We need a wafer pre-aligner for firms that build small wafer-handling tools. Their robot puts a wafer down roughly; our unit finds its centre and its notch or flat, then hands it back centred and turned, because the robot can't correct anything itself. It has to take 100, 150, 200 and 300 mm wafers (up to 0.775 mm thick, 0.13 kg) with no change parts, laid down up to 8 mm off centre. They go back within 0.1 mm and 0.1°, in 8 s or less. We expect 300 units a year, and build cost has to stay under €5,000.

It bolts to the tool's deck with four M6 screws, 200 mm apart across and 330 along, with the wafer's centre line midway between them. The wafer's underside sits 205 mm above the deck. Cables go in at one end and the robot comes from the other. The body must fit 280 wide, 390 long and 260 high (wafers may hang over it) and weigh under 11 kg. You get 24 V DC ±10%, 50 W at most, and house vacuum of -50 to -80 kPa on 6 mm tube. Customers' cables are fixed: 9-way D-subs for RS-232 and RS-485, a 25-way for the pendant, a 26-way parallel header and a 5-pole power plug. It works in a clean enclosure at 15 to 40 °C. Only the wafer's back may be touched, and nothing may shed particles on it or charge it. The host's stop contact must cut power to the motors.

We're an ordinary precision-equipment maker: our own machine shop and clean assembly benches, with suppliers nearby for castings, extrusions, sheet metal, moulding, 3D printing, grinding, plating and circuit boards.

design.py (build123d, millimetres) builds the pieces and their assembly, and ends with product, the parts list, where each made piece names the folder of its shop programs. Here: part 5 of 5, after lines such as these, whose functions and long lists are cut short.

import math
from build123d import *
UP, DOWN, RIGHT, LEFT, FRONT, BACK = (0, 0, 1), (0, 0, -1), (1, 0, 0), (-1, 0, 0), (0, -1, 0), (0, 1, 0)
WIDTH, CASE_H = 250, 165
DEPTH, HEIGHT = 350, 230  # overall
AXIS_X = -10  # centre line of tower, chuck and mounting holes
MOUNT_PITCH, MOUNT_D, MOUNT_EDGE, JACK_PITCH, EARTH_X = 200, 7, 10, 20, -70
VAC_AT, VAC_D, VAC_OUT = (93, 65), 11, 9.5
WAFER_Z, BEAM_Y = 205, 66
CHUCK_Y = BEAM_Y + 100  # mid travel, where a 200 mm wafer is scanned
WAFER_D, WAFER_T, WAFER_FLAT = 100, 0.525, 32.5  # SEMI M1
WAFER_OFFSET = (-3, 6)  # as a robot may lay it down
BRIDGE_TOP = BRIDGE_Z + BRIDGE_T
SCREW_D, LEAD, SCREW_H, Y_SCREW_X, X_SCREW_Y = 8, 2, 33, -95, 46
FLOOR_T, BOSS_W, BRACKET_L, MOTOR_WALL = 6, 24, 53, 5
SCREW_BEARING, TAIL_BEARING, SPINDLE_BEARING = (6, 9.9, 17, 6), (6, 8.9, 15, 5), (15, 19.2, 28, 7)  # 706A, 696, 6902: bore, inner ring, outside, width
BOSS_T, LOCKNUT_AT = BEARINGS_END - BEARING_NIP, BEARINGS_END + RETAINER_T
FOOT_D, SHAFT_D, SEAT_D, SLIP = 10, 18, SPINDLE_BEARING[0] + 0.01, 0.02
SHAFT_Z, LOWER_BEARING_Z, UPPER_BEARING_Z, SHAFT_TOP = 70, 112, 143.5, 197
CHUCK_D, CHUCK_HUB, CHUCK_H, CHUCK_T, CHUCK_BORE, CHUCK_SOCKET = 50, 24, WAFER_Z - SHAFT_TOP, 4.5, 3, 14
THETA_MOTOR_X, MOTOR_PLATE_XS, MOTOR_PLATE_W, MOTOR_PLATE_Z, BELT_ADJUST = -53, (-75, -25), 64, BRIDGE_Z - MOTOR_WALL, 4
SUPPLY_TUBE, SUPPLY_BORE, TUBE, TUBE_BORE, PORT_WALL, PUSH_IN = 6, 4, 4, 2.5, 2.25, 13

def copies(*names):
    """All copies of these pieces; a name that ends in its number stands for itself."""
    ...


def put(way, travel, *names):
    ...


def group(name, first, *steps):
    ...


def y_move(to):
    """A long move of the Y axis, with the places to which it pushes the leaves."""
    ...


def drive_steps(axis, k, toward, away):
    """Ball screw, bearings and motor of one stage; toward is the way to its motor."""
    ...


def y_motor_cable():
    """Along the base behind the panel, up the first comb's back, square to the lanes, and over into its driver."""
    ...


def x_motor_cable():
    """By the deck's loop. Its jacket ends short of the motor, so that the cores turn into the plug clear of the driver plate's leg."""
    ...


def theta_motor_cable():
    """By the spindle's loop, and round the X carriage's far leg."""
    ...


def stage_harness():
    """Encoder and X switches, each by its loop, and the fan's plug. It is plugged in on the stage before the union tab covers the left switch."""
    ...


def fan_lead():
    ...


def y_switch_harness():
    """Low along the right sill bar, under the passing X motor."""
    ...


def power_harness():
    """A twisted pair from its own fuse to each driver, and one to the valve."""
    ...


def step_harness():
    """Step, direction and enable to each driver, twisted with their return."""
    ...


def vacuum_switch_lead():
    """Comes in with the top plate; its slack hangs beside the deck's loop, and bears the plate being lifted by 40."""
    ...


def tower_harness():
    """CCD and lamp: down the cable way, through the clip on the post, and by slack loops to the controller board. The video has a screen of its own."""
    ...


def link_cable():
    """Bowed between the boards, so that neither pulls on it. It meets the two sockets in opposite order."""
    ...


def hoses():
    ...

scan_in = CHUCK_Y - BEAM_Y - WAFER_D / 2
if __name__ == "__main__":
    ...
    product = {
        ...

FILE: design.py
        "tolerances": {
            "Motor bracket": {"features": [{"at": (x, 0, SCREW_H), "size": "H7", "position": 0.05, "ra": 0.8} for x in (BOSS_T / 2, BRACKET_L - MOTOR_WALL / 2)]},
            "Support block": {"features": [{"at": (-TAIL_BEARING[3], 0, SCREW_H), "size": "H7", "position": 0.05, "ra": 0.8}]},
            "Spindle housing": {"features": [{"at": (0, 0, UPPER_BEARING_Z - BRIDGE_TOP), "size": "H7", "position": 0.05, "ra": 0.8}]},
            "Spindle shaft": {"features": [{"at": (SEAT_D / 2, 0, UPPER_BEARING_Z), "size": [-0.008, 0], "ra": 0.4}]},
            "Chuck": {"features": [{"at": (0, 0, -CHUCK_SOCKET / 2), "size": "H8"}, {"at": (CHUCK_D / 2 - 1, 0, CHUCK_H), "place": 0.05, "ra": 0.4}]},
            "X carriage": {"features": [{"at": (0, 0, BRIDGE_TOP - 2), "size": "H7", "position": 0.05}]},
            "Motor plate": {"features": [{"at": (THETA_MOTOR_X, 0, MOTOR_WALL / 2), "size": "H7"}]},
        },
        "stands": False,
        "mounted": ["Base plate-1"],
        # Supply: 24 V DC, 1.85 A at full load, at the power inlet on the connector board. Earth goes on to the panel through the board's spacers,
        # to every plate, bar and cover through bare screw seats and threads, and to the chuck through the guides and the spindle bearings' conductive grease.
        # Drive breaker (5 A) > two force-guided relays in series, held by the host's and the pendant's stop contacts > soft start >
        # a 1.5 A fuse each > J10 > power harness (AWG24, 2 A contacts) > drivers. The controller reads back that both relays have dropped.
        # Without a pendant, a shorting plug closes its stop contact. The host's interlocked enclosure guards the chuck; shield and leaves keep the slot shut.
        # Driver 1 > Y motor (1 A a phase); driver 2 > X motor (1 A), driver 3 > theta motor (0.25 A), both by the rolling loops. J11 > each driver's step input.
        # Nothing leads to ground ahead of the breakers. A surge clamp that fails short drops the relays and trips the logic breaker.
        # Logic breaker (1 A) > surge clamp and capacitor > 5 V converter > 0.75 A fuse > J8 > encoder (50 mA, on the thinnest cores, 0.05 mm2),
        # and > J6 > link cable > controller board (3.3 V) > tower harness > CCD board (40 mA) and lamp (20 mA).
        # Logic breaker > Y switches (J7), X switches and fan (J8), vacuum switch (J9) and the valve's bridge (J10), all on 0.08 mm2 or more.
        # Vacuum: inlet > valve > filter > tee > vacuum switch, and tee > loop > rotary union > spindle shaft > chuck.
        # Air: in through the gaps between the leaves and round the panel's ports > case > fan > filter, 90 below the wafer. The controller reads the fan's tacho.
        "harnesses": [y_motor_cable(), x_motor_cable(), theta_motor_cable(), stage_harness(), fan_lead(), y_switch_harness(), power_harness(), step_harness(),
                      vacuum_switch_lead(), tower_harness(), link_cable(), *hoses()],
        # Service, all with the base bolted down: the right cover opens on filter, valve, drivers and X motor, the left on the belt.
        # The boards' seven harness plugs come off with the panel in place, within 36 of a side cover. The panel then comes away forward with both boards
        # and their link, and frees the Y motor. The top plate lifts off with the chuck removed, the leaves pushed back and the vacuum switch's lead and hose released.
        # With it, the lead cover and the post's clip off, and Y at its far end, the lens holder drops out of the tower.
        "order": [
            {"put": copies("Base plate")},
            put(UP, 20, "Y rail"), put(UP, 15, "Y rail screw"), put(BACK, 140, "Y guide block"),
            put(UP, 20, "Y carriage"), put(UP, 15, "Y carriage screw"), put(UP, 10, "Nut bracket"), put(UP, 45, "Nut bracket screw"),
            put(UP, 20, "X rail"), put(UP, 15, "X rail screw"), put(RIGHT, 75, "X guide block"),
            group("spindle", ["Spindle shaft"], put(DOWN, 85, "Spindle bearing inner ring-1", "Spindle bearing outer ring-1"), put(DOWN, 80, "Inner spacer"),
                  put(DOWN, 55, "Spindle bearing inner ring-2", "Spindle bearing outer ring-2"), put(DOWN, 45, "Spindle locknut")),
            group("theta motor", ["Motor plate"], put(UP, 25, "Theta motor", "Theta motor shaft"), put(DOWN, 15, "Theta motor screw"),
                  put(DOWN, 20, "Motor pulley"), put(RIGHT, 10, "Pulley screw-1")),
            group("bridge", ["X carriage"], put(UP, 10, "Spindle housing"), put(UP, 15, "Housing screw"), put(UP, 90, "@spindle"),
                  put(DOWN, 70, "Encoder", "Encoder hub"), put(DOWN, 12, "Encoder screw"), put(RIGHT, 25, "Encoder hub screw"),
                  put(DOWN, 60, "Spindle pulley"), put(RIGHT, 25, "Pulley screw-2"),
                  put(UP, 35, "@theta motor"), {"put": copies("Theta belt"), "in_place": "threaded"}, put(UP, 15, "Motor plate screw"),
                  put(DOWN, 40, "Union rotor", "Union body"), put(RIGHT, 20, "Plug-in elbow-1"), put(BACK, 10, "Lead clip-1"), put(BACK, 10, "Lead clip screw-1")),
            # Carriages and nut bracket are pushed against their shoulders while their screws are tightened
            put(UP, 30, "@bridge"), put(UP, 15, "X carriage screw"),
            group("x switches", ["X sensor rail"], put(UP, 10, "X limit switch"), put(UP, 15, "X switch screw")),
            put(RIGHT, 55, "@x switches"), put(UP, 40, "X sensor rail screw"),
            group("tab", ["Union tab"], put(DOWN, 5, "Tab clinch nut")),
            put(UP, 70, "@tab"), put(RIGHT, 10, "Tab screw"), put(FRONT, 30, "X flag"), put(FRONT, 10, "X flag screw"),
            *drive_steps("X", 2, RIGHT, LEFT),
            *drive_steps("Y", 1, FRONT, BACK),
            put(UP, 20, "Y sensor rail"), put(UP, 15, "Y sensor rail screw"), put(UP, 12, "Y limit switch", "Y home switch"), put(UP, 10, "Y switch screw"),
            put(UP, 15, "Y flag"), put(UP, 10, "Y flag screw"), put(UP, 10, *copies("Cable clip")[:-2]), put(UP, 10, *copies("Clip screw")[:-2]),
            # The moving lines are laid into the clamps' grooves, each with its marks at the clamps' middles, before these close
            put(UP, 10, "Cable clamp-1", "Cable clamp-3"), put(UP, 10, "Cable clamp-2", "Cable clamp-4"), put(UP, 30, "X clamp screw", "Y clamp screw"),
            put(UP, 15, "Post dowel"), put(UP, 15, "Sensor post"), put(DOWN, 25, "Post screw"), put(FRONT, 15, "Frame dowel"),
            group("driver plate", ["Driver plate"], put(LEFT, 5, "Plate clinch nut"), put(FRONT, 5, "End clinch nut"), put(UP, 5, "Shelf clinch nut"), put(UP, 10, "Edge guard"),
                  put(RIGHT, 25, "Motor driver", "Vacuum valve", "Vacuum filter", "Vacuum tee"), put(RIGHT, 20, "Driver screw", "Fitting screw")),
            put(RIGHT, 80, "@driver plate"), put(UP, 12, "Plate foot screw"), put(DOWN, 14, "Plug-in elbow-2", "Plug-in elbow-3"), put(FRONT, 14, "Plug-in elbow-5"),
            put(DOWN, 10, "Cable clamp-6", "Cable clamp-8"), put(DOWN, 10, "Cable clamp-5", "Cable clamp-7"), put(DOWN, 20, "Fixed clamp screw"),
            put(RIGHT, 10, "Cable clip-4"), put(RIGHT, 10, "Clip screw-4"),
            group("far plate", ["Far plate"], put(FRONT, 10, "Fan"), put(FRONT, 25, "Fan screw"), put(FRONT, 10, "Lead clip-2"), put(FRONT, 10, "Lead clip screw-2"),
                  put(BACK, 10, "Fan filter"), put(BACK, 20, "Fan filter screw")),
            put(BACK, 30, "@far plate"), put(DOWN, 20, "Far foot screw"), put(BACK, 15, "Plate end screw"),
            put(UP, 50, "Wave washer"), put(UP, 50, "Spindle cap"), put(UP, 50, "Slot shield"), put(UP, 15, "Spindle cap screw"), put(UP, 15, "Chuck O-ring"),
            group("lamp board", ["Lamp board"], put(UP, 5, "Lamp LED")),
            group("lamp", ["Lens holder"], put(UP, 10, "Lens"), put(DOWN, 10, "@lamp board"), put(DOWN, 10, "Lamp board screw")),
            group("ccd", ["CCD board"], put(DOWN, 10, "Line CCD")),
            group("tower", ["Sensor frame"], put(DOWN, 75, "Lamp window"), put(DOWN, 70, "@lamp"), put(RIGHT, 20, "Holder screw"),
                  put(UP, 20, "CCD filter"), put(UP, 20, "@ccd"), put(UP, 15, "CCD board screw"),
                  put(DOWN, 35, "Lead cover"), put(BACK, 10, "Lead cover screw"), put(UP, 10, "Sensor lid"), put(UP, 12, "Lid screw")),
            put(FRONT, 20, "@tower"), put(BACK, 30, "Frame screw"), put(LEFT, 10, "Cable clip-5"), put(LEFT, 10, "Clip screw-5"),
            group("controller board", ["Controller board"], put(FRONT, 10, "Status digit", "Digit segments")),
            group("boards", ["Connector board"], put(FRONT, 10, "Parallel header", "Header pin"), put(FRONT, 10, "Teaching insert", "Teaching shell"),
                  put(FRONT, 10, "RS232 insert", "RS232 shell", "RS232 pin"), put(FRONT, 10, "RS485 insert", "RS485 shell"), put(FRONT, 10, "Jack post"),
                  put(FRONT, 10, "Power inlet", "Inlet pin"), put(FRONT, 15, "Logic breaker", "Logic breaker button"),
                  put(FRONT, 15, "Drive breaker", "Drive breaker button"), put(FRONT, 10, "Setting switch"),
                  put(LEFT, 10, "@controller board")),
            group("panel", ["Connector panel"], put(FRONT, 25, "Vacuum inlet", "Release ring"), put(BACK, 15, "Inlet nut"), put(BACK, 10, "Board spacer"),
                  put(BACK, 25, "@boards"), put(BACK, 12, "Board screw"), put(BACK, 20, "Supply tube")),
            group("right sill bar", ["Sill bar-2"], put(LEFT, 15, "Sill comb"), put(LEFT, 15, "Sill comb screw")),
            put(LEFT, 15, "Sill bar-1"), put(RIGHT, 25, "@right sill bar"), put(UP, 20, "Sill screw"),
            put(FRONT, 40, "@panel"), put(BACK, 12, "Panel foot screw"),
            group("right tie bar", ["Tie bar-2"], put(LEFT, 15, "Cable comb"), put(LEFT, 15, "Comb screw")),
            put(UP, 25, "Tie bar-1"), put(RIGHT, 25, "@right tie bar"), put(FRONT, 15, "Panel corner screw"), put(BACK, 15, "Far corner screw"),
            # From the open top and sides, the harnesses are tied into the combs and plugged
            group("top", ["Top plate"], put(DOWN, 10, "Upper leaf"), put(DOWN, 10, "Lower leaf"), put(DOWN, 10, "Leaf track"), put(UP, 20, "Track screw"), put(DOWN, 10, "Track nut"),
                  put(UP, 50, "Switch bezel", "Vacuum switch"), put(RIGHT, 20, "Plug-in elbow-4")),
            put(UP, 110, "@top"), put(UP, 12, "Top screw"), put(UP, 20, "Chuck"), put(UP, 15, "Chuck screw"),
            put(LEFT, 10, "Side cover-1"), put(LEFT, 10, "Left cover screw"), put(RIGHT, 10, "Side cover-2"), put(RIGHT, 10, "Right cover screw"),
            put(FRONT, 10, "Settings cover"), put(FRONT, 12, "Settings screw"), put(FRONT, 5, "Label"), put(UP, 30, "Wafer"),
        ],
        "show": [
            {"move": y_move(-scan_in), "seconds": 1.3},
            {"move": {"theta": 360}, "seconds": 1.5, "steady": True},
            {"move": {"theta": 450}, "seconds": 0.6},
            {"move": {"x axis": WAFER_OFFSET[1], "y axis": -scan_in - WAFER_OFFSET[0]}, "seconds": 0.6},
            {"move": y_move(scan_in - WAFER_OFFSET[0]), "seconds": 2.5},
        ],
        "spec": {
            "size": [WIDTH, DEPTH, HEIGHT], "grams": 9500, "volts": 24, "watts": 44, "wafer": 300, "rpm": 60, "range_c": [15, 40],
            "mates": [["Chuck-1", "wafer chuck 300", (AXIS_X, CHUCK_Y, WAFER_Z), UP],  # holds only the middle: the rim must stay free for the beam, the back for the robot's fork
                      ["Wafer-1", f"wafer {WAFER_D}"], ["Motor bracket-1", "NEMA 17 mount"], ["Motor plate-1", "NEMA 17 mount"],
                      ["Base plate-1", f"holes {MOUNT_PITCH} x {DEPTH - 2 * MOUNT_EDGE}"], ["Vacuum inlet-1", f"push-in {SUPPLY_TUBE}"],
                      ["Teaching shell-1", "D-sub 25 socket"], ["RS232 shell-1", "D-sub 9 plug"], ["RS485 shell-1", "D-sub 9 socket"],
                      ["Parallel header-1", "IDC 26 header"], ["Power inlet-1", "terminal header 5.08"]],
            "vacuum": ["Chuck-1", "Spindle shaft-1"], "mbar": 200,
            "flows": [{"of": "air", "bar": -0.8, "in": (AXIS_X, CHUCK_Y, WAFER_Z - 2), "out": (VAC_AT[0], -VAC_OUT + 4, VAC_AT[1]), "bore": 2}],
        },
    }
